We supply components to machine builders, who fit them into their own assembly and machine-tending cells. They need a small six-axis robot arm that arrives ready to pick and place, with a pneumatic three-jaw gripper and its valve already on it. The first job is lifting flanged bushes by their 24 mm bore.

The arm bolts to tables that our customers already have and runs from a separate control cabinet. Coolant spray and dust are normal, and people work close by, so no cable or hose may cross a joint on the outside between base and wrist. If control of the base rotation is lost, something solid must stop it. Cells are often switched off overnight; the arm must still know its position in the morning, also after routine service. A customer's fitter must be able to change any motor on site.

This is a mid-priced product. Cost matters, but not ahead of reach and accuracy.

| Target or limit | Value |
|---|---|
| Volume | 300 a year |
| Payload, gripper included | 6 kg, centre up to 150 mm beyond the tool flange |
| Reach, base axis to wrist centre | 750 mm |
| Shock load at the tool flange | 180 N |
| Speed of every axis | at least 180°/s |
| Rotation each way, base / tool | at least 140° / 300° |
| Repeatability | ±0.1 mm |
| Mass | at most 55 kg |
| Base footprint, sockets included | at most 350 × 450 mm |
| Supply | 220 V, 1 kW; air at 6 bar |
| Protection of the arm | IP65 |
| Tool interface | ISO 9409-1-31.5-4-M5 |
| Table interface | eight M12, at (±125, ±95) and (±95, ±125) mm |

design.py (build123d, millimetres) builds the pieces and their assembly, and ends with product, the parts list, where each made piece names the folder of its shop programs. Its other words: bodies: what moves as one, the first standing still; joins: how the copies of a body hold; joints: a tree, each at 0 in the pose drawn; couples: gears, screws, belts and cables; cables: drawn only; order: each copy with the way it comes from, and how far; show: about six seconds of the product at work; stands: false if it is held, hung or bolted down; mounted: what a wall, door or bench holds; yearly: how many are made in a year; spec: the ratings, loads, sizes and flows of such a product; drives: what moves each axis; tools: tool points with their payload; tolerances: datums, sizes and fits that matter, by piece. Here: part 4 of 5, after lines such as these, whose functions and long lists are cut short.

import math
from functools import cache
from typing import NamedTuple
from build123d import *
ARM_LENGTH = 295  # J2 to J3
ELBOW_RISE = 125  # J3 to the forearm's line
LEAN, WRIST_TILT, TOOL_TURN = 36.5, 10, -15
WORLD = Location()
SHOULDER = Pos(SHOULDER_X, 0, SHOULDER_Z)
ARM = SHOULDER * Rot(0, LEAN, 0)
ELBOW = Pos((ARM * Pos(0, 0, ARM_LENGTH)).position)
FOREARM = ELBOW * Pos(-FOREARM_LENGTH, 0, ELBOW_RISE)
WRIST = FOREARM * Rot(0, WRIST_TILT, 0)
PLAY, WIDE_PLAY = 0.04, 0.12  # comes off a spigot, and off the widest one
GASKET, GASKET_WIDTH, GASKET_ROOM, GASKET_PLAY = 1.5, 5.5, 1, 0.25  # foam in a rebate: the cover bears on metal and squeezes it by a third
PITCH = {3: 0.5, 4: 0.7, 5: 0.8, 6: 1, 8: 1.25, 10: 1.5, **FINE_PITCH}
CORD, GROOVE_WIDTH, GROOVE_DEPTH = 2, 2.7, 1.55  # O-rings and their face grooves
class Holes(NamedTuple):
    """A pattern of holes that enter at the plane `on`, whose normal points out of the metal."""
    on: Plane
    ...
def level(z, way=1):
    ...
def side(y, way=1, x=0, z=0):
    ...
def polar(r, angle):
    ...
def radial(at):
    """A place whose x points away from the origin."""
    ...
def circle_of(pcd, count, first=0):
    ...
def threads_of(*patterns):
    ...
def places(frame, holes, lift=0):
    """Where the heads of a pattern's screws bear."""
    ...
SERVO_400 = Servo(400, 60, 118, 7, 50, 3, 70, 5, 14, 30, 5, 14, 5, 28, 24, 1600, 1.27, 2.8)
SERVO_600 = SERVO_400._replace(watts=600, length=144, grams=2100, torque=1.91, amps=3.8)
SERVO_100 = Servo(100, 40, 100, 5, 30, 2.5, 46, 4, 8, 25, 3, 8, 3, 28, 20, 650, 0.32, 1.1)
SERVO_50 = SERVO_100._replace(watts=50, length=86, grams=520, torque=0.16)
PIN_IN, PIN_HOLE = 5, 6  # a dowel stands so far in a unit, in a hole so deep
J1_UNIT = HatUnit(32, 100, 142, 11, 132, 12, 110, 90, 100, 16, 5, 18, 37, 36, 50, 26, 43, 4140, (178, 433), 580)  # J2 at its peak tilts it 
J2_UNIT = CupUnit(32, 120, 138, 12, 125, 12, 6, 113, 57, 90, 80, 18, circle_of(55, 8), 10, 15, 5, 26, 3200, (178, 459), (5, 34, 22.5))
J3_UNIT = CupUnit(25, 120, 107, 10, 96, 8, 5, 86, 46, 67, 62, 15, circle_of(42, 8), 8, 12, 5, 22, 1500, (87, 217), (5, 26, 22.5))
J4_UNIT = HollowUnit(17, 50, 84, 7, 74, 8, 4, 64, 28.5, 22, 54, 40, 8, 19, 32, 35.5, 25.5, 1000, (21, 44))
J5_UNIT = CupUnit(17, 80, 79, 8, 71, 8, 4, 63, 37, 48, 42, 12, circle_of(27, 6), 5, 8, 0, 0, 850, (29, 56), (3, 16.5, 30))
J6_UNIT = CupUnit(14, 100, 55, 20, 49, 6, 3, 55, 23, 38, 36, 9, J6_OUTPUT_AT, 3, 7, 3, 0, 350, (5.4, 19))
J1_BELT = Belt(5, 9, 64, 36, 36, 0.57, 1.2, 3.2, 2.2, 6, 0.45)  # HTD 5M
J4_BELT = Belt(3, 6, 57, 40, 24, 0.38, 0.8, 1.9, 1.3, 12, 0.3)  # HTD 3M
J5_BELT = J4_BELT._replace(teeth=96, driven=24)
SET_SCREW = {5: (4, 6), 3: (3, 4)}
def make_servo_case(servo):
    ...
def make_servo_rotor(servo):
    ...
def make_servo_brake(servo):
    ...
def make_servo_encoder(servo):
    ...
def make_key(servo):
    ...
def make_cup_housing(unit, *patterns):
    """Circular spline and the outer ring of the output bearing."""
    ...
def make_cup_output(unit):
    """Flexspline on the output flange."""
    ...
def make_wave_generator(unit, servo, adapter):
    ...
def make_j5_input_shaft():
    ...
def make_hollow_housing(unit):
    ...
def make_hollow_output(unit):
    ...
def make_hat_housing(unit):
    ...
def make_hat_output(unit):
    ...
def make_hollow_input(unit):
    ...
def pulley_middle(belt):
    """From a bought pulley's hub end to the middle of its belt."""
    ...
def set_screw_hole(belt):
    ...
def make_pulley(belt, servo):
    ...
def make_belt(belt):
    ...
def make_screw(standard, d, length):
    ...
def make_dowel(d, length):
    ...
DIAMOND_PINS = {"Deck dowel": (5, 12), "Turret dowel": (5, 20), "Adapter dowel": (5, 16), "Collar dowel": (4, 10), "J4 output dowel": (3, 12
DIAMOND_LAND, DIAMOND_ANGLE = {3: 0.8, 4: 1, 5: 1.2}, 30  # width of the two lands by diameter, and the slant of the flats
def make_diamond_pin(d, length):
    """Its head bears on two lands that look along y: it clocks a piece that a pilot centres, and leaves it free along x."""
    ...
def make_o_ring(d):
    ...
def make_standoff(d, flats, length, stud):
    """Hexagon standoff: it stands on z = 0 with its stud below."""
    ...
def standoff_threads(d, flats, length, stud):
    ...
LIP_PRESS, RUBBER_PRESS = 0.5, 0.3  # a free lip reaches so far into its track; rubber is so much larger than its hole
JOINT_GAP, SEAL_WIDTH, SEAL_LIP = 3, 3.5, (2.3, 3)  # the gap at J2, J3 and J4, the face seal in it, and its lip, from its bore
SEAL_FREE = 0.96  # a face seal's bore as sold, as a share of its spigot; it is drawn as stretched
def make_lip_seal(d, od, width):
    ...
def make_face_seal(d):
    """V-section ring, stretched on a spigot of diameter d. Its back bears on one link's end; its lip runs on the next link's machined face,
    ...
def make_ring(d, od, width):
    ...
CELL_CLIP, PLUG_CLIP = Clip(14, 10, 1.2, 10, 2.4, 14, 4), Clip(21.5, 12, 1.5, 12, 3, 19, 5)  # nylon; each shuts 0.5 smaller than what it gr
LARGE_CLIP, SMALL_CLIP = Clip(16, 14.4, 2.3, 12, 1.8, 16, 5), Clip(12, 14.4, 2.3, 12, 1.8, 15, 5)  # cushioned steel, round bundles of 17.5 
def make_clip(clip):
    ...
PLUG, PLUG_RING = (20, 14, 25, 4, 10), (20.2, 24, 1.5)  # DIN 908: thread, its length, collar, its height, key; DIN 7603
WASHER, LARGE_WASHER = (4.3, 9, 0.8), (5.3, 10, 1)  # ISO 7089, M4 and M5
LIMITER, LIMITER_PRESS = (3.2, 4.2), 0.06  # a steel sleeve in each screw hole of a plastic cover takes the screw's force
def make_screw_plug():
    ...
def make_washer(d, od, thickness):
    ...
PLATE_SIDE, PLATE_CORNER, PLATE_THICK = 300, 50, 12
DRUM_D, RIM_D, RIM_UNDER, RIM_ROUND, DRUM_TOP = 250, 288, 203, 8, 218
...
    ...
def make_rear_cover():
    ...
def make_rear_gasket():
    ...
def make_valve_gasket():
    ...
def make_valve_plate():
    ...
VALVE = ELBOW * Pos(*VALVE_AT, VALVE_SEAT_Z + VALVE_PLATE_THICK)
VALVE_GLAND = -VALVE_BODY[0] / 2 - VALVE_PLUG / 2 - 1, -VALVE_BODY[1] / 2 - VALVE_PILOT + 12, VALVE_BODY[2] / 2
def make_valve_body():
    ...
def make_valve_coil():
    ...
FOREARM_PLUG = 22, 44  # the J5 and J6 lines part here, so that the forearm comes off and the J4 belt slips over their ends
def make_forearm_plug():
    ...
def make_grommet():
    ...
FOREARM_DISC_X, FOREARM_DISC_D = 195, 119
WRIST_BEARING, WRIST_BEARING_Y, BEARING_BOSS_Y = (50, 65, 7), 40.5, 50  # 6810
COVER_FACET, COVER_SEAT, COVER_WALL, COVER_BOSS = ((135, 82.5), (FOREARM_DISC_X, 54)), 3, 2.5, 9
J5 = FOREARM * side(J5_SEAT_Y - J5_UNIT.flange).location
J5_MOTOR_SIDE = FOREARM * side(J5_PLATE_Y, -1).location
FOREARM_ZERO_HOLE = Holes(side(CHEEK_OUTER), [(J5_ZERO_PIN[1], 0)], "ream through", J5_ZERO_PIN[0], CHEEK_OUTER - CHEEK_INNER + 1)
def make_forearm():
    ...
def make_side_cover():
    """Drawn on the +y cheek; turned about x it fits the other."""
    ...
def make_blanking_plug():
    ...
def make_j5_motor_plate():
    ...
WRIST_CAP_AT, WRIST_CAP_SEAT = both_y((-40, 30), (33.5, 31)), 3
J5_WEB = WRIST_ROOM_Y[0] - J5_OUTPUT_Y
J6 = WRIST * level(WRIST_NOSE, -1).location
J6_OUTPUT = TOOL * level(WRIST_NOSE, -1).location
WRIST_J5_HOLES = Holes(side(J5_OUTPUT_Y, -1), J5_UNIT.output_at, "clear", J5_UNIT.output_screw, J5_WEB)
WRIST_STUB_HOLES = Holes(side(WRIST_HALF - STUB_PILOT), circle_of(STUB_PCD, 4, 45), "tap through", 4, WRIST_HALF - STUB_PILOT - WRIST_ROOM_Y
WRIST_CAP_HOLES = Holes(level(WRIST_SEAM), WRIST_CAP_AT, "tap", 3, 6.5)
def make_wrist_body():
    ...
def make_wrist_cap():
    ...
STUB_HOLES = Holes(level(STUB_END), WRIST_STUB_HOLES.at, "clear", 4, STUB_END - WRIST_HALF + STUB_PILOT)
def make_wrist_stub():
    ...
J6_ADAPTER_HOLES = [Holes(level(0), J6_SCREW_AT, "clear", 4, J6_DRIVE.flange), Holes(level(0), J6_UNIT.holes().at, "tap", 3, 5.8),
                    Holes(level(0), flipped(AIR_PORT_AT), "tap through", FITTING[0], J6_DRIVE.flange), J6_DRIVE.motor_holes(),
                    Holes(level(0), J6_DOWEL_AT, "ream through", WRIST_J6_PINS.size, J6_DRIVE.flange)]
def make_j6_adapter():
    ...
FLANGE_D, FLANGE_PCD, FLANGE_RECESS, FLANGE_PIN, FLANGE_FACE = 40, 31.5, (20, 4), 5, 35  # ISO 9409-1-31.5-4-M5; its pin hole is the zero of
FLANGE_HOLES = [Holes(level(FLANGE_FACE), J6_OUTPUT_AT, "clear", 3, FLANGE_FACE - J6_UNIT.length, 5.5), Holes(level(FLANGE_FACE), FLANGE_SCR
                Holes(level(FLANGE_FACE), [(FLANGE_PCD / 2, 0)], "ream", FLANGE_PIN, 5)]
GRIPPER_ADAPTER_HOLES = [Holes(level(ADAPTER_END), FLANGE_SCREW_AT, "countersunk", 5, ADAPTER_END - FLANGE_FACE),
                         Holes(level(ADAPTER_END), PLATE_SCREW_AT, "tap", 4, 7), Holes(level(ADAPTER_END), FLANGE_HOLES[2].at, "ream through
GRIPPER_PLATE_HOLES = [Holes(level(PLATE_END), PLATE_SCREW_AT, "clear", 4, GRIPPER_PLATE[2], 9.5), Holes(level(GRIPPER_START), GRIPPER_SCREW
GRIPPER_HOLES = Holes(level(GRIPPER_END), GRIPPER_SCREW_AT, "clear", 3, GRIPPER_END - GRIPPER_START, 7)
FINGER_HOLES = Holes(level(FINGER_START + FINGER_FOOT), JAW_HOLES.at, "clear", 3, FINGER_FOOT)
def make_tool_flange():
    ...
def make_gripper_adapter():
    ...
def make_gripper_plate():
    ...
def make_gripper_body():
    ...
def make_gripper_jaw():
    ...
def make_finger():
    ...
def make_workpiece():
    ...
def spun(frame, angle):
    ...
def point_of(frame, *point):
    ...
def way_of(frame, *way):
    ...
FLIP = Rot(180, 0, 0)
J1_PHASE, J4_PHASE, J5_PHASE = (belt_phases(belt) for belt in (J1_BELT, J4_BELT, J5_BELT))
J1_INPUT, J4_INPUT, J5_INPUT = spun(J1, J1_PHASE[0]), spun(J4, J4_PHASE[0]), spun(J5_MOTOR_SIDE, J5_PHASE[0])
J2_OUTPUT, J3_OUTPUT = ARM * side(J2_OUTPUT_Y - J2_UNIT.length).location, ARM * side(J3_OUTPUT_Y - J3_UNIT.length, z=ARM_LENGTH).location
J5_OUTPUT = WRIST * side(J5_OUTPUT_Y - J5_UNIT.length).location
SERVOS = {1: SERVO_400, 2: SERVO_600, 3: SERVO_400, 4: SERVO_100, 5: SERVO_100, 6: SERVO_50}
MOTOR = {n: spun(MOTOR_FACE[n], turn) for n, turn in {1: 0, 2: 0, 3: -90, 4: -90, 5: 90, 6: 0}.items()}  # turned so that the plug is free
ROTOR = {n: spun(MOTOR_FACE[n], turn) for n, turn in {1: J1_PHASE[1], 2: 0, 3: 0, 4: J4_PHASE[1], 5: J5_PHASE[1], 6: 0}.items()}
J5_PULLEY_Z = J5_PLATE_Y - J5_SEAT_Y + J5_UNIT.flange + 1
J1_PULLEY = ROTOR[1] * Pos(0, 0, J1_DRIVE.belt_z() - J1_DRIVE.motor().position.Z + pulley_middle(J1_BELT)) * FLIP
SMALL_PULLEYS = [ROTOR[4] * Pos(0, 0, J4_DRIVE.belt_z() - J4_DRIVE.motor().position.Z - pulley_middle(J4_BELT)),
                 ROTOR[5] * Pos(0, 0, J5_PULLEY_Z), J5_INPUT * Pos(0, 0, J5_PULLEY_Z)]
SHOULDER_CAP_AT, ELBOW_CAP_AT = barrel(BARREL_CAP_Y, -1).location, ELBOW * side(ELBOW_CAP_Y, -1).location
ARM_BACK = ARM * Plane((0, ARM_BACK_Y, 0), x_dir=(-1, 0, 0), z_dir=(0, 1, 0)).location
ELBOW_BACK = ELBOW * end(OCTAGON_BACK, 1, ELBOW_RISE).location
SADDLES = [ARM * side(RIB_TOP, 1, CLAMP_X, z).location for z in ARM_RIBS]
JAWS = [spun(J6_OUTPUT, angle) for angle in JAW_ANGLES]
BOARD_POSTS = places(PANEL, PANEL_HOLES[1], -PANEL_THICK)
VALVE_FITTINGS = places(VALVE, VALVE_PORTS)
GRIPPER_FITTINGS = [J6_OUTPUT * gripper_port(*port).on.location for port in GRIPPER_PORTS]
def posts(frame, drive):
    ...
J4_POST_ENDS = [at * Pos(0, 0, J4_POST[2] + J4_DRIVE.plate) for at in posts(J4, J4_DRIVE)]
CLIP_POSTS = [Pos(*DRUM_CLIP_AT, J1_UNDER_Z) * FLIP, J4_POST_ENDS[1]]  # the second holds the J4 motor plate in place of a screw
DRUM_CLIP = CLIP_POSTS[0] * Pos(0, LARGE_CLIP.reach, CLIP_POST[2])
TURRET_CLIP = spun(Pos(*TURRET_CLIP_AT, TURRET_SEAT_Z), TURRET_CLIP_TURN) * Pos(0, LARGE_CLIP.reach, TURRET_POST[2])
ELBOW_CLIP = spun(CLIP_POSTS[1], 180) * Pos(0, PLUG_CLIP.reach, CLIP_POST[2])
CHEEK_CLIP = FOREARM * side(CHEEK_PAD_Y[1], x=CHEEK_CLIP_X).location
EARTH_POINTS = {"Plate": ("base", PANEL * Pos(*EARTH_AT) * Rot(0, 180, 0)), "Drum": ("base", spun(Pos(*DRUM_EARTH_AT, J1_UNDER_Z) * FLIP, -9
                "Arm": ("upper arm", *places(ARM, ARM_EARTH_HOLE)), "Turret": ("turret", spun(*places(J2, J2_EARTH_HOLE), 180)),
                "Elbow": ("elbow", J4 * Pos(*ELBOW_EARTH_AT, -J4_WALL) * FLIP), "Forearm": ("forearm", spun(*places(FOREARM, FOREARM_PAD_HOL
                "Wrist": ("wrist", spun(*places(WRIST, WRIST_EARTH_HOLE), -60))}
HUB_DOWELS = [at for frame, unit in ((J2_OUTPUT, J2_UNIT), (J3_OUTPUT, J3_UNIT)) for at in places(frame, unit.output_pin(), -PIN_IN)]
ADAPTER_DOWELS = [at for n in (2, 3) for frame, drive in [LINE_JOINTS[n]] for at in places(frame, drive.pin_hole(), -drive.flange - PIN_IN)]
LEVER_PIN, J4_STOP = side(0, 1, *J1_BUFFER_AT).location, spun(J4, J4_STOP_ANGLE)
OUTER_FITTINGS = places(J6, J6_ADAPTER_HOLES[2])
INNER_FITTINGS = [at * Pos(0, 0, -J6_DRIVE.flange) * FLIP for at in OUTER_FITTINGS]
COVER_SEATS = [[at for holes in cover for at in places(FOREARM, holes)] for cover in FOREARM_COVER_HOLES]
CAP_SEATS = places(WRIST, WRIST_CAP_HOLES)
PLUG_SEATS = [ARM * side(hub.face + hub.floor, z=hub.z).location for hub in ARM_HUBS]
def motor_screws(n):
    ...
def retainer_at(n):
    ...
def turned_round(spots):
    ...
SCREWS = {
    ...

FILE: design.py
    "J5 input set screw": ("ISO4026", *SET_SCREW[3], "J5 input", places(SMALL_PULLEYS[2], set_screw_hole(J5_BELT))),
    "Near cover screw": ("ISO4762", 3, 8, "forearm", [at * Pos(0, 0, COVER_SEAT) for at in COVER_SEATS[0]]),
    "Far cover screw": ("ISO4762", 3, 8, "forearm", [at * Pos(0, 0, COVER_SEAT) for at in COVER_SEATS[1]]),
    "J5 output screw": ("ISO7380", 5, 10, "wrist", turned_round(places(WRIST, WRIST_J5_HOLES, -J5_WEB))),
    "Stub screw": ("ISO4762", 4, 25, "wrist", places(WRIST, WRIST_STUB_HOLES, STUB_HOLES.depth)),
    "Wrist cap screw": ("ISO4762", 3, 8, "wrist", places(WRIST, WRIST_CAP_HOLES, WRIST_CAP_SEAT)),
    "J6 motor screw": ("ISO4762", 4, 12, "wrist", motor_screws(6)),
    "J6 end screw": ("ISO4762", 3, 8, "J6 rotor", [retainer_at(6) * Pos(0, 0, J6_DRIVE.washer)]),
    "J6 reducer screw": ("ISO4762", 3, 25, "wrist", places(J6, J6_UNIT.holes())),
    "J6 adapter screw": ("ISO4762", 4, 16, "wrist", places(J6, J6_ADAPTER_HOLES[0])),
    "Tool flange screw": ("ISO4762", 3, 12, "flange", places(J6_OUTPUT, FLANGE_HOLES[0])),
    "Gripper adapter screw": ("ISO10642", 5, 14, "flange", places(J6_OUTPUT, GRIPPER_ADAPTER_HOLES[0])),
    "Gripper plate screw": ("ISO4762", 4, 16, "flange", places(J6_OUTPUT, GRIPPER_PLATE_HOLES[0])),
    "Gripper screw": ("ISO4762", 3, 40, "flange", places(J6_OUTPUT, GRIPPER_HOLES)),
    **{f"Finger {k} screw": ("ISO4762", 3, 10, f"jaw {k}", places(jaw, FINGER_HOLES)) for k, jaw in enumerate(JAWS, 1)},
}


def screws(name):
    standard, d, length, _, spots = SCREWS[name]
    return [at * make_screw(standard, d, length) for at in spots]


if __name__ == "__main__":
    assembly = Compound(children=[
        WORLD * make_base_plate(),  # Base plate-1
        WORLD * make_base_drum(),  # Base drum-1
        *[Pos(*at, PLATE_THICK - 8) * make_dowel(FOOT_DOWEL, 16) for at in FOOT_DOWEL_AT],  # Base dowel
        PANEL * Pos(0, 0, -GASKET_ROOM) * make_connector_gasket(),  # Connector gasket-1
        PANEL * make_connector_plate(),  # Connector plate-1
        PANEL * Pos(*HARNESS_SOCKET_AT, PANEL_THICK) * make_harness_socket(),  # Harness socket-1
        PANEL * Pos(*AIR_INLET_AT, PANEL_THICK) * make_fitting(*AIR_INLET),  # Air inlet-1
        *[at * make_earth_terminal() for _, at in EARTH_POINTS.values()],  # Earth terminal
        *[at * FLIP * make_standoff(*BOARD_POST) for at in BOARD_POSTS],  # Board standoff
        BOARD * make_battery_board(),  # Battery board-1
        CELL * make_cell(),  # Backup cell-1
        CELL * make_clip(CELL_CLIP),  # Cell clip-1
        CELL * CELL_CLIP.screw_at() * make_washer(*WASHER),  # Cell clip washer-1
        *[at * make_standoff(*CLIP_POST) for at in CLIP_POSTS],  # Clip standoff
        Pos(*TURRET_CLIP_AT, TURRET_SEAT_Z) * make_standoff(*TURRET_POST),  # Turret standoff-1
        *[at * make_clip(LARGE_CLIP) for at in (DRUM_CLIP, TURRET_CLIP)],  # Large clip
        CHEEK_CLIP * make_clip(SMALL_CLIP),  # Small clip-1
        ELBOW_CLIP * make_clip(PLUG_CLIP),  # Plug clip-1
        ELBOW_CLIP * PLUG_CLIP.screw_at() * make_washer(*LARGE_WASHER),  # Plug clip washer-1
        ELBOW_CLIP * make_forearm_plug(),  # Forearm plug-1
        Pos(0, 0, DRUM_TOP - J1_SEAL[2]) * make_lip_seal(*J1_SEAL),  # J1 lip seal-1
        J1 * make_hat_housing(J1_UNIT),  # J1 reducer housing-1
        J1 * make_hat_output(J1_UNIT),  # J1 reducer output-1
        J1 * radial(*DRUM_DECK_HOLES[3].at) * Pos(0, 0, PIN_IN) * FLIP * make_diamond_pin(*DIAMOND_PINS["Deck dowel"]),  # Deck dowel-1
        J1 * make_j1_stop(),  # J1 stop-1
        side(LEVER_THICK / 2, -1).location * make_j1_stop_lever(),  # J1 stop lever-1
        LEVER_PIN * Pos(0, 0, -BUFFER_PIN[2] / 2) * make_ring(BUFFER_PIN[0], BUFFER_PIN[1] + 0.05, BUFFER_PIN[2]),  # Buffer pin-1
        *[LEVER_PIN * turn * Pos(0, 0, LEVER_THICK / 2) * make_ring(*J1_BUFFER) for turn in (WORLD, FLIP)],  # J1 buffer
        J1_INPUT * make_hollow_input(J1_UNIT),  # J1 reducer input-1
        J1_INPUT * make_hollow_pulley(J1_DRIVE),  # J1 hollow pulley-1
        J1_PULLEY * make_pulley(J1_BELT, SERVO_400),  # J1 motor pulley-1
        J1 * Pos(0, 0, J1_DRIVE.belt_z()) * make_belt(J1_BELT),  # J1 belt-1
        *[at * make_standoff(*J1_POST) for at in posts(J1, J1_DRIVE)],  # J1 standoff
        J1 * Pos(0, 0, J1_DRIVE.motor().position.Z) * make_j1_motor_plate(),  # J1 motor plate-1
        J1 * make_j1_output_flange(),  # J1 output flange-1
        J1 * Pos(0, 0, J1_DRIVE.sleeve_top) * make_sleeve(J1_DRIVE),  # J1 cable sleeve-1
        J1 * radial(*TURRET_DOWEL_AT) * Pos(0, 0, J1_UNIT.length - PIN_IN) * make_diamond_pin(*DIAMOND_PINS["Turret dowel"]),  # Turret dowel-1
        WORLD * make_turret(),  # Turret-1
        SHOULDER_CAP_AT * make_cap(SHOULDER_CAP),  # Shoulder cap-1
        SHOULDER_CAP_AT * Pos(0, 0, GROOVE_DEPTH / 2) * make_o_ring(SHOULDER_CAP.o_ring()),  # Shoulder cap O-ring-1
        J2 * make_adapter(J2_DRIVE, J2_EARTH_HOLE),  # J2 adapter-1
        J2 * Pos(0, 0, -GROOVE_DEPTH / 2) * make_o_ring(J2_DRIVE.o_ring),  # J2 O-ring-1
        J2 * make_cup_housing(J2_UNIT, *J2_DRIVE.unit_holes()),  # J2 reducer housing-1
        J2_OUTPUT * make_cup_output(J2_UNIT),  # J2 reducer output-1
        J2 * make_wave_generator(J2_UNIT, SERVO_600, J2_DRIVE.adapter),  # J2 wave generator-1
        J2 * make_liner(J2_LINER),  # J2 liner-1
        barrel(BARREL_HALF).location * make_face_seal(J2_LINER.d()),  # J2 face seal-1
        *[spun(at, 90) * Pos(0, 0, ADAPTER_PIN_LENGTH) * FLIP * make_diamond_pin(ADAPTER_PIN, ADAPTER_PIN_LENGTH) for at in ADAPTER_DOWELS],  # Adapter dowel
        *[at * make_dowel(5, 12) for at in HUB_DOWELS],  # Hub dowel
        ARM * make_upper_arm(),  # Upper arm-1
        ARM * side(LEDGE_Y, -1).location * make_arm_liner(ARM_HUBS[0]),  # J2 arm liner-1
        ARM * side(LEDGE_Y, -1, z=ARM_LENGTH).location * make_arm_liner(ARM_HUBS[1]),  # J3 arm liner-1
        *[at * make_harness_saddle() for at in SADDLES],  # Harness saddle
        *[at * make_washer(*PLUG_RING) for at in PLUG_SEATS],  # Plug ring
        *[at * Pos(0, 0, PLUG_RING[2]) * make_screw_plug() for at in PLUG_SEATS],  # Hub plug
        ARM_BACK * Pos(0, 0, -GASKET_ROOM) * make_arm_gasket(),  # Arm gasket-1
        ARM_BACK * make_arm_cover(),  # Arm cover-1
        ELBOW * make_elbow_housing(),  # Elbow housing-1
        ELBOW_CAP_AT * make_cap(ELBOW_CAP),  # Elbow cap-1
        ELBOW_CAP_AT * Pos(0, 0, GROOVE_DEPTH / 2) * make_o_ring(ELBOW_CAP.o_ring()),  # Elbow cap O-ring-1
        J3 * make_adapter(J3_DRIVE),  # J3 adapter-1
        J3 * Pos(0, 0, -GROOVE_DEPTH / 2) * make_o_ring(J3_DRIVE.o_ring),  # J3 O-ring-1
        J3 * make_cup_housing(J3_UNIT, *J3_DRIVE.unit_holes()),  # J3 reducer housing-1
        J3_OUTPUT * make_cup_output(J3_UNIT),  # J3 reducer output-1
        J3 * make_wave_generator(J3_UNIT, SERVO_400, J3_DRIVE.adapter),  # J3 wave generator-1
        *[frame * Pos(0, 0, J2_DRIVE.shoulder()) * make_shaft_sleeve(J2_DRIVE) for frame in (J2, J3)],  # Shaft sleeve
        *[retainer_at(n) * make_retainer(J2_DRIVE) for n in (2, 3)],  # Retaining washer
        J3 * make_liner(J3_LINER),  # J3 liner-1
        ELBOW * side(ELBOW_FACE_Y).location * make_face_seal(J3_LINER.d()),  # Elbow face seal-1
        J4 * Pos(0, 0, J4_FLANGE_Z[1]) * FLIP * make_face_seal(J4_FLANGE_D),  # J4 face seal-1
        ELBOW_BACK * Pos(0, 0, -GASKET_ROOM) * make_rear_gasket(),  # Rear gasket-1
        ELBOW_BACK * make_rear_cover(),  # Rear cover-1
        ELBOW * Pos(0, 0, VALVE_SEAT_Z) * make_valve_plate(),  # Valve plate-1
        ELBOW * Pos(0, 0, VALVE_SEAT_Z + (VALVE_PLATE_THICK - VALVE_GASKET) / 2) * make_valve_gasket(),  # Valve gasket-1
        VALVE * make_valve_body(),  # Valve body-1
        VALVE * make_valve_coil(),  # Valve coil-1
        *[at * make_fitting(*FITTING) for at in VALVE_FITTINGS],  # Valve fitting
        ELBOW * Pos(*VALVE_LEAD_AT, ELBOW_RISE + OCTAGON_HIGH - 0.4) * make_grommet(),  # Grommet-1
        J4 * make_hollow_housing(J4_UNIT),  # J4 reducer housing-1

        J4 * make_hollow_output(J4_UNIT),  # J4 reducer output-1
        J4_INPUT * make_hollow_input(J4_UNIT),  # J4 reducer input-1
        J4_INPUT * make_hollow_pulley(J4_DRIVE),  # J4 hollow pulley-1
        *[at * make_pulley(J5_BELT, SERVO_100) for at in SMALL_PULLEYS],  # Small pulley
        J4 * Pos(0, 0, J4_DRIVE.belt_z()) * make_belt(J4_BELT),  # J4 belt-1
        *[at * make_standoff(*J4_POST) for at in posts(J4, J4_DRIVE)],  # J4 standoff
        J4 * Pos(0, 0, J4_DRIVE.motor().position.Z) * make_j4_motor_plate(),  # J4 motor plate-1
        J4_POST_ENDS[ECCENTRIC_POST] * make_eccentric(),  # J4 eccentric-1
        J4 * make_j4_output_flange(),  # J4 output flange-1
        J4 * Pos(0, 0, J4_DRIVE.sleeve_top) * make_sleeve(J4_DRIVE),  # J4 cable sleeve-1
        J4 * Pos(*FOREARM_DOWEL_AT[0], J4_FLANGE_Z[1] - 5) * make_dowel(4, 10),  # Forearm dowel-1
        J4 * radial(*J4_UNIT.pin().at) * Pos(0, 0, PIN_IN) * FLIP * make_diamond_pin(*DIAMOND_PINS["Collar dowel"]),  # Collar dowel-1
        J4 * radial(*J4_UNIT.output_pin().at) * Pos(0, 0, J4_UNIT.length - PIN_IN) * make_diamond_pin(*DIAMOND_PINS["J4 output dowel"]),  # J4 output dowel-1
        J4_STOP * Pos(-J4_STOP_R, 0, J4_FLANGE_Z[0] - J4_STOP_PROUD) * make_dowel(*J4_STOP_PIN),  # J4 stop pin-1
        J4_STOP * make_j4_stop_shoe(),  # J4 stop shoe-1
        *[J4_STOP * turn * make_j4_buffer() for turn in (WORLD, Pos(0, 0, J4_BUFFER_HIGH) * FLIP)],  # J4 buffer
        FOREARM * make_forearm(),  # Forearm-1
        *[FOREARM * turn * make_side_cover() for turn in (FLIP, WORLD)],  # Side cover
        *[at * make_washer(LIMITER[0], LIMITER[1] + LIMITER_PRESS, COVER_SEAT) for at in (*COVER_SEATS[0], *COVER_SEATS[1], *CAP_SEATS)],  # Compression limiter
        *[at * make_blanking_plug() for at in places(FOREARM, FOREARM_ZERO_HOLE)],  # Blanking plug
        J5 * make_cup_housing(J5_UNIT),  # J5 reducer housing-1
        J5_OUTPUT * make_cup_output(J5_UNIT),  # J5 reducer output-1
        J5_OUTPUT * Pos(*J5_UNIT.output_pin().at[0], J5_UNIT.length - PIN_IN) * make_dowel(3, 8),  # J5 output dowel-1
        spun(J5, -J5_PHASE[0]) * make_j5_input_shaft(),  # J5 reducer input-1
        J5_MOTOR_SIDE * Pos(0, 0, J5_PULLEY_Z + pulley_middle(J5_BELT)) * make_belt(J5_BELT),  # J5 belt-1
        J5_MOTOR_SIDE * make_j5_motor_plate(),  # J5 motor plate-1
        FOREARM * side(WRIST_BEARING_Y).location * make_ring(WRIST_BEARING[1] - 7.4, *WRIST_BEARING[1:]),  # Wrist bearing outer-1
        FOREARM * side(WRIST_BEARING_Y).location * make_ring(WRIST_BEARING[0], WRIST_BEARING[1] - 7.5, WRIST_BEARING[2]),  # Wrist bearing inner-1
        WRIST * side(0).location * make_wrist_stub(),  # Wrist stub-1
        WRIST * make_wrist_body(),  # Wrist body-1
        WRIST * make_wrist_cap(),  # Wrist cap-1
        J6 * make_j6_adapter(),  # J6 adapter-1
        *[at * make_dowel(4, 12) for at in places(J6, J6_ADAPTER_HOLES[4], -J6_DRIVE.flange - PIN_IN)],  # J6 dowel
        *[at * make_fitting(*FITTING) for at in (*INNER_FITTINGS, *OUTER_FITTINGS)],  # Wrist fitting
        J6 * make_cup_housing(J6_UNIT),  # J6 reducer housing-1
        J6_OUTPUT * make_cup_output(J6_UNIT),  # J6 reducer output-1
        J6 * make_wave_generator(J6_UNIT, SERVO_50, J6_DRIVE.adapter),  # J6 wave generator-1
        J6 * Pos(0, 0, J6_DRIVE.shoulder()) * make_shaft_sleeve(J6_DRIVE),  # J6 shaft sleeve-1
        retainer_at(6) * make_retainer(J6_DRIVE),  # J6 retaining washer-1
        J6_OUTPUT * make_tool_flange(),  # Tool flange-1
        J6_OUTPUT * Pos(*FLANGE_HOLES[2].at[0], FLANGE_FACE - 5) * make_dowel(FLANGE_PIN, 10),  # Tool dowel-1
        J6_OUTPUT * make_gripper_adapter(),  # Gripper adapter-1
        J6_OUTPUT * make_gripper_plate(),  # Gripper plate-1
        J6_OUTPUT * make_gripper_body(),  # Gripper body-1
        *[at * make_fitting(*FITTING) for at in GRIPPER_FITTINGS],  # Gripper fitting
        *[at * make_gripper_jaw() for at in JAWS],  # Gripper jaw
        *[at * make_finger() for at in JAWS],  # Finger
        J6_OUTPUT * make_workpiece(),  # Workpiece-1
        *[ROTOR[n] * Pos(0, 0, SERVO_400.shaft_length) * make_key(SERVO_400) for n in (1, 2, 3)],  # Large key
        *[at * Pos(0, 0, SERVO_100.shaft_length) * make_key(SERVO_100) for at in (ROTOR[4], ROTOR[5], ROTOR[6], J5_INPUT)],  # Small key
        MOTOR[1] * make_servo_case(SERVOS[1]),  # J1 motor-1
        ROTOR[1] * make_servo_rotor(SERVOS[1]),  # J1 rotor-1
        MOTOR[1] * make_servo_brake(SERVOS[1]),  # J1 brake-1
        MOTOR[1] * make_servo_encoder(SERVOS[1]),  # J1 encoder-1
        MOTOR[2] * make_servo_case(SERVOS[2]),  # J2 motor-1
        ROTOR[2] * make_servo_rotor(SERVOS[2]),  # J2 rotor-1
        MOTOR[2] * make_servo_brake(SERVOS[2]),  # J2 brake-1
        MOTOR[2] * make_servo_encoder(SERVOS[2]),  # J2 encoder-1
        MOTOR[3] * make_servo_case(SERVOS[3]),  # J3 motor-1
        ROTOR[3] * make_servo_rotor(SERVOS[3]),  # J3 rotor-1
        MOTOR[3] * make_servo_brake(SERVOS[3]),  # J3 brake-1
        MOTOR[3] * make_servo_encoder(SERVOS[3]),  # J3 encoder-1
        MOTOR[4] * make_servo_case(SERVOS[4]),  # J4 motor-1
        ROTOR[4] * make_servo_rotor(SERVOS[4]),  # J4 rotor-1
        MOTOR[4] * make_servo_brake(SERVOS[4]),  # J4 brake-1
        MOTOR[4] * make_servo_encoder(SERVOS[4]),  # J4 encoder-1
        MOTOR[5] * make_servo_case(SERVOS[5]),  # J5 motor-1
        ROTOR[5] * make_servo_rotor(SERVOS[5]),  # J5 rotor-1
        MOTOR[5] * make_servo_brake(SERVOS[5]),  # J5 brake-1
        MOTOR[5] * make_servo_encoder(SERVOS[5]),  # J5 encoder-1
        MOTOR[6] * make_servo_case(SERVOS[6]),  # J6 motor-1
        ROTOR[6] * make_servo_rotor(SERVOS[6]),  # J6 rotor-1
        MOTOR[6] * make_servo_brake(SERVOS[6]),  # J6 brake-1
        MOTOR[6] * make_servo_encoder(SERVOS[6]),  # J6 encoder-1
        *screws("Base plate screw"),  # Base plate screw
        *screws("Connector plate screw"),  # Connector plate screw
        *screws("Harness socket screw"),  # Harness socket screw
        *screws("Board screw"),  # Board screw
        *screws("Cell clip screw"),  # Cell clip screw
        *screws("Plate earth screw"),  # Plate earth screw
        *screws("Drum earth screw"),  # Drum earth screw
        *screws("Drum clip screw"),  # Drum clip screw
        *screws("J1 reducer screw"),  # J1 reducer screw
        *screws("J1 motor plate screw"),  # J1 motor plate screw
        *screws("J1 motor screw"),  # J1 motor screw
        *screws("J1 pulley screw"),  # J1 pulley screw
        *screws("J1 set screw"),  # J1 set screw
        *screws("Turret screw"),  # Turret screw
        *screws("J1 stop screw"),  # J1 stop screw
        *screws("J1 sleeve screw"),  # J1 sleeve screw
        *screws("Turret clip screw"),  # Turret clip screw
        *screws("J2 motor screw"),  # J2 motor screw
        *screws("J2 end screw"),  # J2 end screw
        *screws("J2 tie screw"),  # J2 tie screw
        *screws("Turret earth screw"),  # Turret earth screw
        *screws("J2 reducer screw"),  # J2 reducer screw
        *screws("Shoulder cap screw"),  # Shoulder cap screw
        *screws("J2 output screw"),  # J2 output screw
        *screws("J3 output screw"),  # J3 output screw
        *screws("Saddle screw"),  # Saddle screw
        *screws("Arm earth screw"),  # Arm earth screw
        *screws("Arm cover screw"),  # Arm cover screw
        *screws("J3 motor screw"),  # J3 motor screw
        *screws("J3 end screw"),  # J3 end screw
        *screws("J3 tie screw"),  # J3 tie screw
        *screws("Elbow earth screw"),  # Elbow earth screw
        *screws("J3 reducer screw"),  # J3 reducer screw
        *screws("Elbow cap screw"),  # Elbow cap screw
        *screws("Rear cover screw"),  # Rear cover screw
        *screws("Valve screw"),  # Valve screw
        *screws("J4 reducer screw"),  # J4 reducer screw
        *screws("J4 motor plate screw"),  # J4 motor plate screw
        *screws("J4 eccentric screw"),  # J4 eccentric screw
        *screws("Elbow clip screw"),  # Elbow clip screw
        *screws("J4 motor screw"),  # J4 motor screw
        *screws("J4 pulley screw"),  # J4 pulley screw
        *screws("J4 set screw"),  # J4 set screw
        *screws("J4 output screw"),  # J4 output screw
        *screws("J4 sleeve screw"),  # J4 sleeve screw
        *screws("Cheek clip screw"),  # Cheek clip screw
        *screws("Forearm earth screw"),  # Forearm earth screw
        *screws("Forearm screw"),  # Forearm screw
        *screws("J5 reducer screw"),  # J5 reducer screw
        *screws("J5 motor plate screw"),  # J5 motor plate screw
        *screws("J5 motor screw"),  # J5 motor screw
        *screws("J5 set screw"),  # J5 set screw
        *screws("J5 input set screw"),  # J5 input set screw
        *screws("Near cover screw"),  # Near cover screw
        *screws("Far cover screw"),  # Far cover screw
        *screws("J5 output screw"),  # J5 output screw
        *screws("Stub screw"),  # Stub screw
        *screws("Wrist earth screw"),  # Wrist earth screw
        *screws("Wrist cap screw"),  # Wrist cap screw
        *screws("J6 motor screw"),  # J6 motor screw
        *screws("J6 end screw"),  # J6 end screw
        *screws("J6 reducer screw"),  # J6 reducer screw
        *screws("J6 adapter screw"),  # J6 adapter screw
        *screws("Tool flange screw"),  # Tool flange screw
        *screws("Gripper adapter screw"),  # Gripper adapter screw
        *screws("Gripper plate screw"),  # Gripper plate screw
        *screws("Gripper screw"),  # Gripper screw
        *screws("Finger 1 screw"),  # Finger 1 screw
        *screws("Finger 2 screw"),  # Finger 2 screw
        *screws("Finger 3 screw"),  # Finger 3 screw
    ])

# ---------------------------------------------------------------- harness
# Supply, from the cabinet through the harness socket:
#   motors    six amplifiers behind the cabinet's breaker, 3 x 220 V, on four ETFE cores of 0.5 mm2 (1.3 across) with the motor's earth. Each has two current limits:
#             it trips if the mean current stays above the first, and never gives more than the second, so that neither motor nor reducer is overloaded
#   brakes    24 V DC, 0.3 A each, one output an axis, on a pair of 0.2 mm2 (0.9 across); the stop chain cuts amplifiers and brakes alike
#   encoders  5 V, 0.1 A each, a serial pair, and the battery pair from the fused battery board, 3.6 V, 50 uA each: three pairs of 0.1 mm2 in a screen (2.8 across)
#   valve     24 V DC, 0.13 A, one output, on a lead of its own;  air 6 bar, by a 4 mm hose from the inlet
#   earth     1.5 mm2 from the socket's earth contact to a screw of its own on the connector plate and on the drum, and as a chain to the turret (on the J2 adapter),
#             upper arm and elbow, and through the forearm plug's leading contact to forearm and wrist; the leads that come and go are crimped into one terminal,
#             and every earth screw sits on bare metal
# A motor's line has no jacket. Its fine-stranded cores lie loose in a greased braid, which they fill to 45 %, so each bends by itself, and where the bundle
# twists (460 long at J1, 350 at J4) they shift against each other. At J2 and J3 the lines roll as a band between the liners of both links, every core and lead
# on 8 of its diameters or more and the air hose on 5; at J5 they wind in a curl. Clips hold the bundle on both sides of J1 and J4, saddles between J2 and J3.
# Behind the connector plate every line makes a service loop, so that the plate can be drawn off by 200 and laid aside. The ties that bind loop and band,
# and the J6 line to the wrist, and the toothed washers under the earth screws are left out
AMPLIFIER_LIMITS, EFFICIENCY = {1: (2.7, 6.3), 2: (3.8, 8), 3: (2.25, 5), 4: (1.1, 2.5), 5: (1.1, 3.3), 6: (0.53, 1.8)}, 0.7  # A by axis; of the gearing
MOTOR_CABLE, VALVE_LEAD, EARTH_LEAD = 6, 3, 2.5
# A rolling loop's middle, and the angles of its bight and of the end of its leg in the arm, from +x toward +z
J2_LOOP_Y, J2_LOOP_ANGLE, J2_LEG_ANGLE = (J2_RING_Y + J2_DRIVE.flange + J2_LINER.floor() + LEDGE_Y - LINER_WALL) / 2, 220, 156 - LEAN
J3_LOOP_Y, J3_LOOP_ANGLE, J3_LEG_ANGLE = (J3_RING_Y + J3_DRIVE.flange + J3_LINER.floor() + LEDGE_Y - LINER_WALL) / 2, 130, 204 - LEAN
J2_ENTRY_Z, J3_EXIT_Z, J3_EXIT_BEND = -40, 60, 9
J3_SHIFT = 8.5  # the lines that stay in the J3 liner move over into the place of those that have left it
COIL_R, COIL_PITCH, COIL_TOP, COILS = 14, 4.5, -97, [((48, 66), 6.5), ((70, 38), 6.25)]  # the gripper's spiral hoses: centre and turns; 550 each, for J6's turn both ways


class Lane(NamedTuple):
    """Where a line lies on its way from the socket to the elbow."""
    socket: tuple
    bundle: tuple  # across the bundle through J1
    j2: tuple  # its radius about the joint, and the radius of its bight
    saddle: tuple  # across and up
    j3: tuple
    leave: float  # the angle at which it leaves the J3 liner


BUNDLE, BETWEEN, OUTSIDE = circle_of(10.3, 5), circle_of(14.6, 5, 36), circle_of(18.6, 5, 36)  # places of the motor lines, of thin leads between them, and of a sixth line
LANES = {"J3": Lane((6, 5), BUNDLE[2], (59.6, 23.3), (3, 6), (46.1, 27.1), 45),
         "J4": Lane((-6, 5), BUNDLE[1], (66.6, 23.3), (-3, 6), (50.5, 23), 45),
         "J5": Lane((6, -15), BUNDLE[3], (59.6, 29.3), (3, 12), (46.1, 36), 0),
         "J6": Lane((-6, -35), BUNDLE[4], (66.6, 29.3), (-3, 12), (50.5, 32), 0),
         "air": Lane((), (0, 0), (63.1, 19.8), (0, 2), (47, 19.2), 45),
         "valve": Lane((0, 25), BETWEEN[1], (63.1, 26.3), (0, 9), (44.7, 31.5), 0),
         "earth": Lane((12, 25), BETWEEN[2], (63.1, 31.8), (4.5, 1.5), (44.6, 22.6), 45)}


def via(body, frame, point, way):
    return [body, point_of(frame, *point), way_of(frame, *way)]


def round_joint(body, centre, r, angle, y, sense, rise=0):
    """A point in the ring-shaped room round a reducer."""
    x, z = polar(r, angle)
    return via(body, centre, (x, y, z), (-z / r * sense, rise, x / r * sense))


def arc(body, centre, r, start, stop, y):
    steps = math.ceil(abs(stop - start) / 45)
    return [round_joint(body, centre, r, start + (stop - start) * k / steps, y, math.copysign(1, stop - start)) for k in range(steps + 1)]


def loop_end(bodies, centre, r, angle, y0, y1, sense):
    """The bight of a rolling loop, which runs round the joint at half its speed."""
    half = (y1 - y0) / 2
    return [round_joint(bodies[t > 90], centre, r, angle + sense * math.degrees(abs(half) * polar(1, t)[1] / r), y0 + half * (1 - polar(1, t)[0]),
                        sense * polar(1, t)[0], math.copysign(polar(1, t)[1], half)) for t in (45, 90, 135)]


def from_socket(y, z):
    return via("base", PANEL, (HARNESS_SOCKET_AT[0] + y, HARNESS_SOCKET_AT[1] + z, -HARNESS_INSERT), (0, 0, -1))


def to_motor(body, n):
    return via(body, MOTOR[n], SERVOS[n].socket_top(), (-1, 0, 0))


def to_earth(name, way=-1):
    return via(*EARTH_POINTS[name], TERMINAL_END, (0, way, 0))


def through_clip(body, frame, clip, way):
    return [via(body, frame, (way * x, 0, clip.height()), (way, 0, 0)) for x in (-clip.width / 2, clip.width / 2)]


def strand(course, place):
    """One line of a bundle that follows a course; its place is measured level and upward where the course begins."""
    last, points = Vector(course[0][2]), []
    across = Vector(0, 0, 1).cross(last).normalized()
    for body, point, way in course:
        way = Vector(way)
        across -= (last + way) * (across.dot(way) / (1 + last.dot(way)))
        points.append(via(body, WORLD, Vector(point) + across * place[0] + way.cross(across) * place[1], way))
        last = way
    return points


SERVICE_LOOP = [via("base", WORLD, (143, 24, 152), (-0.05, 0, 1)), via("base", WORLD, (141, -8, 184), (0, -1, 0)), via("base", WORLD, (139, -40, 152), (0, 0, -1)),
                via("base", WORLD, (138, -40, 112), (0, 0, -1))]
J1_COURSE = [*SERVICE_LOOP, via("base", WORLD, (135, -40, 72), (0, 0, -1)), via("base", WORLD, (132, -6, 38), (0, 1, 0)), via("base", WORLD, (116, 36, 52), (-0.7, 0.55, 0.45)),
             *through_clip("base", DRUM_CLIP, LARGE_CLIP, -1), via("base", WORLD, (-29, 26, 86), (0, -1, 0.3)),
             via("base", WORLD, (0, 0, TURRET_SEAT_Z - J1_DRIVE.sleeve_length() - 3), (0, 0, 1)), via("turret", WORLD, (0, 0, 315), (0, 0, 1)),
             via("turret", WORLD, (23, -14, 342), (0.85, -0.52, 0)), via("turret", WORLD, (46, -26, 312), (0, 0.15, -1)), *through_clip("turret", TURRET_CLIP, LARGE_CLIP, 1)]
J4_COURSE = [via("elbow", J4, (0, 0, J4_DRIVE.plate_top()), (0, 0, 1)), via("forearm", FOREARM, (FOREARM_DISC_X, 0, 0), (-1, 0, 0)),
             via("forearm", FOREARM, (168, 27, 0), (0, 1, 0)), via("forearm", FOREARM, (168, 39.5, 0), (0, 1, 0)), *through_clip("forearm", CHEEK_CLIP, SMALL_CLIP, -1)]
J5_COURSE = [via("forearm", FOREARM, (70, 66.5, -14), (-1, 0, -0.3)), via("forearm", FOREARM, (-2, 67, -27), (-1, 0, 0)), via("forearm", FOREARM, (-30, 68, 2), (0, 0.05, 1)),
             via("wrist", WRIST, (-13, 69, 20), (1, 0, 0.17)), via("wrist", WRIST, (6.5, 57, 6.5), (0, -0.64, -0.77)), via("wrist", WRIST, (6, 42, -0.5), (-0.1, -1, 0))]


def round_j2(lane):
    """Through the turret's window, and round the reducer."""
    r, bight = lane.j2
    near, far = J2_LOOP_Y - bight, J2_LOOP_Y + bight
    return [via("turret", SHOULDER, (r, min(near, J2_WINDOW[1][1] - 2.5), J2_ENTRY_Z), (0, 0, 1)), *arc("turret", SHOULDER, r, 0, J2_LOOP_ANGLE, near),
            *loop_end(("turret", "upper arm"), SHOULDER, r, J2_LOOP_ANGLE, near, far, 1), *arc("upper arm", SHOULDER, r, J2_LOOP_ANGLE, J2_LEG_ANGLE, far)]


def round_j3(lane):
    """Through both saddles, round the reducer, and up into the duct."""
    r, bight = lane.j3
    near, far = J3_LOOP_Y - bight, J3_LOOP_Y + bight
    last = near - J3_SHIFT * bool(lane.leave)
    return [*[via("upper arm", ARM, (CLAMP_X + lane.saddle[0], RIB_TOP + lane.saddle[1], z), (0, 0, 1)) for z in (ARM_RIBS[0] - 8, ARM_RIBS[1] + 8)],
            *arc("upper arm", ELBOW, r, J3_LEG_ANGLE, J3_LOOP_ANGLE, far), *loop_end(("upper arm", "elbow"), ELBOW, r, J3_LOOP_ANGLE, far, near, -1),
            *arc("elbow", ELBOW, r, J3_LOOP_ANGLE, 360 + lane.leave / 6, near),
            *([round_joint("elbow", ELBOW, r, lane.leave, last, 1), via("elbow", ELBOW, (polar(r, lane.leave)[0] - J3_EXIT_BEND, last, J3_EXIT_Z), (0, 0, 1))] if lane.leave
              else [via("elbow", ELBOW, (r, near, J3_EXIT_Z / 2), (0, 0, 1))])]


def to_elbow(name, *start):
    lane = LANES[name]
    return [*(start or [from_socket(*lane.socket)]), *strand(J1_COURSE, lane.bundle), *round_j2(lane), *round_j3(lane)]


def at_plug(end, way):
    """One of the two motor lines, or the earth lead beside them (way 0), where it enters the forearm plug (end -1) or leaves it (end 1)."""
    return via("elbow", ELBOW_CLIP, (end * FOREARM_PLUG[1] / 2, way * 3.2, PLUG_CLIP.height() - 4 * (not way)), (1, 0, 0))


def to_forearm(way):
    return [at_plug(1, way), via("elbow", ELBOW, (13, 21 - 3.2 * way, 173), (-1, -0.15, 0)), *strand(J4_COURSE, (1, 3.1 * way))]


def to_wrist(k):
    """From the valve to the inner side of the J6 adapter; the second hose goes round the motor."""
    way = (1, -1)[k]
    down = [[((9, 23.5, -16), (0.7, 0, -1))], [((13, 23.5, -14), (0.75, 0, -0.65)), ((25, 10, -26), (0, -1, -0.3)), ((26, -7, -28.5), (0, -1, -0.05))]][k]
    return [via("elbow", VALVE_FITTINGS[k + 1], (0, 0, FITTING[3]), (0, 0, 1)), via("elbow", ELBOW, (26, -15 - 8 * k, 142 - 6 * k), (-1, 0.25, -0.3)),
            *strand(J4_COURSE, (-4.6, 2.3 * way)), *strand(J5_COURSE, (2.1 * way, 4.6)), *[via("wrist", WRIST, *point) for point in down],
            via("wrist", INNER_FITTINGS[k], (0, 0, FITTING[3]), (0, 0, -1))]


def spiral_hose(k):
    """From the J6 adapter to the gripper: it hangs behind the wrist, clear of the gripper plate, and is drawn out as J6 turns."""
    (x, y), turns = COILS[k]
    lead = [[((41, 23, -91), (1, 0.4, 0)), ((54, 42, -93), (0.4, 1, -0.1))], [((34, -9, -91), (0.7, 1, 0)), ((62, 15, -93), (1, 0.5, -0.05))]][k]
    coil = [((x + u, y + v, COIL_TOP - COIL_PITCH * t / 4), (-v, u, -COIL_PITCH / (2 * math.pi))) for t in range(int(4 * turns) + 1) for u, v in [polar(COIL_R, 90 * t)]]
    return [via("wrist", OUTER_FITTINGS[k], (0, 0, FITTING[3]), (0, 0, 1)), *[via("wrist", WRIST, *point) for point in lead + coil],
            via("flange", GRIPPER_FITTINGS[k], (0, 0, FITTING[3]), (0, 0, -1))]


def cable(d, finish, *points):
    return {"d": d, "finish": finish, "through": list(points)}


def motor_line(*points):
    return cable(MOTOR_CABLE, "orange plastic", *points)


def earth_lead(*points):
    return cable(EARTH_LEAD, "green plastic", *points)


CABLES = [
    motor_line(from_socket(-13, -42), *strand(SERVICE_LOOP, OUTSIDE[4]), via("base", WORLD, (129, -14, 85), (-0.35, 0.85, -0.4)), to_motor("base", 1)),
    motor_line(from_socket(-6, -15), *strand(J1_COURSE, BUNDLE[0]), via("turret", WORLD, (2, 62, 300), (0.3, 0.1, 1)), via("turret", WORLD, (12, 38, 340), (0, -1, 0.6)),
               via("turret", WORLD, (-6, 8, 356), (-0.65, -0.75, 0.1)), via("turret", WORLD, (-22, -31, 352), (0, -1, 0)), to_motor("turret", 2)),
    motor_line(*to_elbow("J3"), via("elbow", ELBOW, (14, 31, 104), (-0.1, -0.6, 0.8)), via("elbow", ELBOW, (4, -10, 118), (-0.2, -1, 0)),
               via("elbow", ELBOW, (0, -39, 90), (0, 0, -1)), to_motor("elbow", 3)),
    motor_line(*to_elbow("J4"), via("elbow", ELBOW, (2, 49, 91), (-0.95, -0.3, 0)), to_motor("elbow", 4)),
    motor_line(*to_elbow("J5"), at_plug(-1, 1)),
    motor_line(*to_elbow("J6"), at_plug(-1, -1)),
    motor_line(*to_forearm(1), via("forearm", FOREARM, (106, 40, 23.5), (0, -1, 0.15)), via("forearm", MOTOR[5], SERVO_100.socket(), (0, 0, 1))),
    motor_line(*to_forearm(-1), *strand(J5_COURSE, (0, 0)), via("wrist", WRIST, (-1, 23.5, 19), (-0.35, 0, 1)), via("wrist", WRIST, (-6, 23.5, 38), (0, 0, 1)),
               via("wrist", WRIST, (9, 11.75, 57), (0.79, -0.62, 0)), via("wrist", WRIST, (24, 0, 38), (0, 0, -1)), via("wrist", MOTOR[6], SERVO_50.socket(), (0, 0, 1))),
    cable(VALVE_LEAD, "grey plastic", *to_elbow("valve"), via("elbow", ELBOW, (52, 12, 112), (0, -0.7, 0.7)), via("elbow", ELBOW, (30, -10, 158), (-0.5, -0.6, 0.6)),
          via("elbow", ELBOW, (*VALVE_LEAD_AT, 178), (0, 0, 1)), via("elbow", ELBOW, (*VALVE_LEAD_AT, 187), (0, 0, 1)),
          via("elbow", ELBOW, (VALVE_LEAD_AT[0], VALVE_LEAD_AT[1] - 11, 197.5), (0, -1, 0)), via("elbow", VALVE, VALVE_GLAND, (0, -1, 0))),
    cable(HOSE, "blue plastic", *to_elbow("air", via("base", PANEL, (*AIR_INLET_AT, PANEL_THICK - AIR_INLET[1]), (0, 0, -1)),
                                          via("base", WORLD, (152, -6, 52), (-0.3, 0.9, 0.3)), via("base", WORLD, (145, 25, 90), (0, 0, 1))),
          via("elbow", ELBOW, (30, 52, 100), (0.65, -0.55, 0.5)), via("elbow", ELBOW, (55, 32, 118), (0.2, -0.85, 0.5)),
          via("elbow", VALVE_FITTINGS[0], (0, 0, FITTING[3]), (0, 0, -1))),
    *[cable(HOSE, "clear", *hose(k)) for hose in (to_wrist, spiral_hose) for k in (0, 1)],
    *[cable(1.4, f"{colour} plastic", via("base", CELL, (way * (CELL_SIZE[1] / 2 - 4), 0, CELL_CLIP.height() + CELL_SIZE[0] / 2), (0, 0, 1)),
            via("base", BOARD, (way * 10, -43, 26), (-0.5 * way, 0.85, 0)), via("base", BOARD, (BOARD_CELL_PLUGS[0][0] + way, BOARD_CELL_PLUGS[0][1], BOARD_THICK + 6), (0, 0, -1)))
      for colour, way in (("red", -1), ("black", 1))],
    cable(4, "grey plastic", via("base", BOARD, (*BOARD_OUT_PLUG, BOARD_THICK + 6), (0, 0, 1)), via("base", PANEL, (4, 143, -38), (1, 0, 0)),
          via("base", PANEL, (HARNESS_SOCKET_AT[0], HARNESS_SOCKET_AT[1] + 40, -HARNESS_INSERT), (0, 0, 1))),
    earth_lead(from_socket(-8, -48), via("base", PANEL, (-4, 68, -24), (-0.4, 0, 1)), to_earth("Plate")),
    earth_lead(from_socket(8, -48), *strand(SERVICE_LOOP, BETWEEN[3]), via("base", WORLD, (110, -44, 84), (-1, -0.1, 0)),
               via("base", WORLD, (82, -56, 120), (-0.4, -0.2, 0.9)), to_earth("Drum")),
    earth_lead(from_socket(*LANES["earth"].socket), *strand(J1_COURSE, LANES["earth"].bundle), via("turret", SHOULDER, (68, 40, -80), (-0.7, -0.7, 0.1)),
               via("turret", SHOULDER, (50, 10, -50), (-0.35, -0.2, 0.9)), via("turret", SHOULDER, (41, 16, -26), (-0.1, 0.6, 0.8)), to_earth("Turret")),
    earth_lead(to_earth("Turret", 1), via("turret", SHOULDER, (43, 14, -27), (0.3, -0.6, -0.75)), via("turret", SHOULDER, (64, 10, -56), (0.6, 0.3, -0.75)),
               via("turret", SHOULDER, (68, 45, -68), (0, 1, 0.1)), *round_j2(LANES["earth"]), via("upper arm", ARM, (-34, 129.5, 76), (0.55, -0.1, 0.85)), to_earth("Arm")),
    earth_lead(to_earth("Arm", 1), via("upper arm", ARM, (3, 111.5, 90), (-1, 0, 0)), *round_j3(LANES["earth"]), via("elbow", ELBOW, (-9, 38, 105), (-0.55, -0.05, 0.85)),
               via("elbow", ELBOW, (-50, 24, 160), (-1, 0, 0.3)), via("elbow", ELBOW, (-93, 23, 171), (-1, 0, 0)), to_earth("Elbow")),
    earth_lead(to_earth("Elbow", 1), via("elbow", ELBOW, (-94, 24, 168), (1, 0.2, -0.2)), via("elbow", ELBOW, (-10, 34, 112), (0.8, 0, -0.6)),
               via("elbow", ELBOW, (19, 27, 97), (1, -0.3, 0)), at_plug(-1, 0)),
    earth_lead(at_plug(1, 0), via("elbow", ELBOW, (13, 21, 167), (-1, -0.15, 0)), *strand(J4_COURSE, (5.8, 0)),
               via("forearm", FOREARM, (116, 56.5, -9.5), (0, 0, -1)), to_earth("Forearm")),

    earth_lead(to_earth("Forearm", 1), *strand(J5_COURSE, (0, -4.3)), via("wrist", WRIST, (6, 23.5, 20), (-0.2, 0, 1)), via("wrist", WRIST, (-6, 16, 48), (-0.8, -0.5, 0.25)),
               to_earth("Wrist")),
]

# ---------------------------------------------------------------- product
PAINT = "#d8d6de paint"
A356, AL, STEEL = "aluminium A356", "aluminium 6061-T6", "steel C45"
MADE = {
    **{name: (A356, PAINT) for name in ("Base drum", "Turret", "Shoulder cap", "Upper arm", "Elbow housing", "Elbow cap", "Forearm")},
    **{name: (AL, PAINT) for name in ("Base plate", "Connector plate", "Arm cover", "Rear cover", "Wrist body", "J6 adapter")},
    **{name: (AL, "aluminium") for name in ("J1 hollow pulley", "J4 hollow pulley", "J1 output flange", "J4 output flange", "J2 adapter", "J3 adapter",
                                            "Valve plate", "Gripper adapter", "Gripper plate", "Finger")},
    **{name: ("mild steel S235", "zinc steel") for name in ("J1 motor plate", "J4 motor plate", "J5 motor plate", "Retaining washer", "J6 retaining washer")},
    **{name: (STEEL, "blackened steel") for name in ("Shaft sleeve", "J6 shaft sleeve", "Wrist stub")},
    **{name: ("acetal (POM)", "white plastic") for name in ("J1 cable sleeve", "J4 cable sleeve")},
    **{name: ("foam", "black rubber") for name in ("Connector gasket", "Arm gasket", "Rear gasket", "Valve gasket")},  # closed-cell EPDM
    **{name: ("ABS", PAINT) for name in ("Side cover", "Wrist cap")},
    **{name: ("PA12", "white plastic") for name in ("J2 liner", "J3 liner")},
    "J1 stop": ("alloy steel 42CrMo4", "blackened steel"),
    "J4 buffer": ("rubber", "black rubber"),  # polyurethane of 95 Shore A
    "Tool flange": ("stainless steel 303", "stainless steel"),
    "Battery board": ("FR4", "green plastic"),
    **{name: ("PA12", "white plastic") for name in ("J2 arm liner", "J3 arm liner")},
    "J1 stop lever": ("wear steel 450 HB", "blackened steel"),
    "J4 stop shoe": ("alloy steel 42CrMo4", "blackened steel"),
    "J4 eccentric": (STEEL, "blackened steel"),
}


def bought(name, material, finish, grams, threads=None, **more):
    return {"bought": name, "material": material, "finish": finish, "grams": round(grams, 1), **({"threads": threads} if threads else {}), **more}


def male(d, length):
    return [{"male": True, "d": d, "pitch": PITCH[d], "from": [0, 0, 0], "to": [0, 0, -length]}]


def end_thread(servo):
    return threads_of(Holes(level(servo.shaft_length), [(0, 0)], "tap", servo.end_screw, 2.4 * servo.end_screw))


def servo_pieces(n):
    servo = SERVOS[n]
    name = f"AC servo motor 220 V {servo.watts} W, {servo.frame} frame, 3000 rpm (6000 at most), with shaft seal, 24 V brake and multi-turn absolute encoder, axis {n}"
    return {f"J{n} motor": bought(name, "steel", "black paint", 0.55 * servo.grams), f"J{n} rotor": bought(name, "steel", "bright steel", 0.17 * servo.grams, end_thread(servo)),
            f"J{n} brake": bought(name, "steel", "dark grey paint", 0.23 * servo.grams), f"J{n} encoder": bought(name, "PBT-GF30", "red plastic", 0.05 * servo.grams)}


def reducer_pieces(n, unit, kind, driver, flange_threads=None, input_threads=None):
    name = f"strain wave reducer, {kind}, size {unit.size}, {unit.ratio} to 1, rated {unit.torque[0]} N m, peak {unit.torque[1]} N m, with crossed roller output bearing"
    housing, output, shaft = (0.62, 0.325, 0.055) if unit is J1_UNIT else (0.74, 0.16, 0.1) if unit is J5_UNIT else (0.66, 0.26, 0.08)  # shares of the mass
    return {f"J{n} reducer housing": bought(name, "alloy steel", "grey steel", housing * unit.grams, flange_threads),
            f"J{n} reducer output": bought(name, "bearing steel", "blackened steel", output * unit.grams, None if unit is J1_UNIT else threads_of(unit.output_holes())),
            f"J{n} {driver}": bought(name, "alloy steel", "bright steel", shaft * unit.grams, input_threads)}


def hollow_reducer_pieces(n, unit):
    return reducer_pieces(n, unit, f"hollow unit of bore {unit.bore} with tapped housing", "reducer input", threads_of(unit.holes()), threads_of(unit.input_holes()))


def belt_piece(belt):
    name = f"timing belt HTD {belt.pitch}M, {belt.width} wide, endless, {belt.teeth * belt.pitch} long"
    return bought(name, "rubber", "black rubber", belt.teeth * belt.pitch * belt.width * belt.pitch * 0.0008, flexible=True)


def pulley_piece(belt, servo, grams):
    hole = set_screw_hole(belt)
    return bought(f"timing pulley HTD {belt.pitch}M, {belt.driver} teeth, {belt.width} mm belt, bore {servo.shaft} with keyway", "aluminium 6061", "aluminium", grams,
                  threads_of(hole._replace(depth=hole.depth - servo.shaft / 2)))


def post_piece(post):
    return bought(f"hexagon standoff M{post[0]} x {post[2]}, male and female", "steel", "zinc steel", 0.39 * post[2], standoff_threads(*post))


def diamond_pin_piece(d, length):
    name = f"diamond locating pin, straight, {d} m6 x {length}, head {d - PLAY:g} x {PIN_IN} with lands of {DIAMOND_LAND[d]}, hardened steel"
    return bought(name, "steel", "bright steel", 0.0057 * d * d * length)


def face_seal_piece(d):
    return bought(f"axial lip seal, V section, for a shaft of {d}, free bore {round(SEAL_FREE * d)}, {SEAL_WIDTH} x {JOINT_GAP + LIP_PRESS}, nbr", "rubber", "black rubber", 0.03 * d)


GRIPPER_NAME = "pneumatic three-jaw gripper cylinder, 25 bore, double acting, 6 mm stroke on the diameter, 47 N a jaw at 5 bar"
VALVE_NAME = "pneumatic solenoid valve 5/2, 24 V DC 3 W, M5 ports in the mounting face, silencers in both exhausts"
BEARING_NAME = "ball bearing 6810-2RS, 50 x 65 x 7"
FITTING_PIECE = bought("push-in fitting M5 for 4 mm hose", "brass", "nickel", 4, male(*FITTING[:2]))
PIECES = {
    **{name: {"folder": name.lower().replace(" ", "_"), "material": material, "finish": finish} for name, (material, finish) in MADE.items()},
    **{name: {"bought": f"{standard} M{d}x{length}"} for name, (standard, d, length, _, _) in SCREWS.items()},
    **{name: piece for n in SERVOS for name, piece in servo_pieces(n).items()},
    **hollow_reducer_pieces(1, J1_UNIT), **hollow_reducer_pieces(4, J4_UNIT),
    **reducer_pieces(2, J2_UNIT, "cup unit", "wave generator", threads_of(J2_DRIVE.unit_holes()[0])),
    **reducer_pieces(3, J3_UNIT, "cup unit", "wave generator", threads_of(J3_DRIVE.unit_holes()[0])),
    **reducer_pieces(5, J5_UNIT, "cup unit with input shaft", "reducer input"), **reducer_pieces(6, J6_UNIT, "flat cup unit", "wave generator"),
    "J1 belt": belt_piece(J1_BELT), "J4 belt": belt_piece(J4_BELT), "J5 belt": belt_piece(J5_BELT),
    "J1 motor pulley": pulley_piece(J1_BELT, SERVO_400, 68), "Small pulley": pulley_piece(J5_BELT, SERVO_100, 10),
    "Large key": bought("parallel key 5 x 5 x 14, DIN 6885 A", "steel C45", "bright steel", 2.5),
    "Small key": bought("parallel key 3 x 3 x 8, DIN 6885 A", "steel C45", "bright steel", 0.5),
    "J1 standoff": post_piece(J1_POST), "J4 standoff": post_piece(J4_POST), "Clip standoff": post_piece(CLIP_POST), "Turret standoff": post_piece(TURRET_POST),
    **{name: bought(f"cushioned steel cable clamp for a bundle of {clip.d}, M5", "steel", "zinc steel", grams)
       for name, clip, grams in (("Large clip", LARGE_CLIP, 8.7), ("Small clip", SMALL_CLIP, 7.2))},
    "Hub plug": bought("screw plug DIN908 M20x1.5, steel, hexagon socket 10", "steel", "zinc steel", 42, male(*PLUG[:2])),
    "Plug ring": bought("flat sealing ring DIN 7603 20 x 24 x 1.5, aluminium, for M20", "aluminium", "aluminium", 0.5),
    "Compression limiter": bought("compression limiter for M3, knurled, 3.2 x 4.2 x 3", "steel", "zinc steel", 0.15),
    "Blanking plug": bought("rubber blanking plug for a 4 mm hole", "rubber", "black rubber", 0.1),
    "Cell clip washer": {"bought": "ISO7089 M4"}, "Plug clip washer": {"bought": "ISO7089 M5"},
    "Board standoff": bought("hexagon standoff M3 x 8, male and female", "brass", "nickel", 1.6, standoff_threads(*BOARD_POST)),
    **{name: {"bought": f"ISO2338 {size}"} for name, size in (
        ("Base dowel", "6x16"), ("Hub dowel", "5x12"), ("Forearm dowel", "4x10"), ("J5 output dowel", "3x8"), ("J6 dowel", "4x12"), ("Tool dowel", "5x10"))},
    **{name: diamond_pin_piece(*size) for name, size in DIAMOND_PINS.items()},
    "J4 stop pin": bought(f"hardened dowel pin {J4_STOP_PIN[0]} m6 x {J4_STOP_PIN[1]}, steel, ISO 8734", "steel", "bright steel", 5.5),
    "J1 buffer": bought(f"polyurethane spring ISO 10069-1, {J1_BUFFER[1]} x {J1_BUFFER[0]} x {J1_BUFFER[2]}, 90 Shore A", "rubber", "red rubber", 130, flexible=True),
    "Buffer pin": bought(f"slotted spring pin ISO 8752 {BUFFER_PIN[1]} x {BUFFER_PIN[2]}, heavy duty", "spring steel", "blackened steel", 66),
    **{name: {"bought": f"ORING {d}x{CORD}"} for name, d in (("Shoulder cap O-ring", SHOULDER_CAP.o_ring()), ("Elbow cap O-ring", ELBOW_CAP.o_ring()),
                                                             ("J2 O-ring", J2_DRIVE.o_ring), ("J3 O-ring", J3_DRIVE.o_ring))},
    "J1 lip seal": bought("rotary shaft seal 150 x 170 x 10, nbr", "rubber", "black rubber", 65),
    "J2 face seal": face_seal_piece(J2_CHAMBER_D), "Elbow face seal": face_seal_piece(J3_CHAMBER_D), "J4 face seal": face_seal_piece(J4_FLANGE_D),
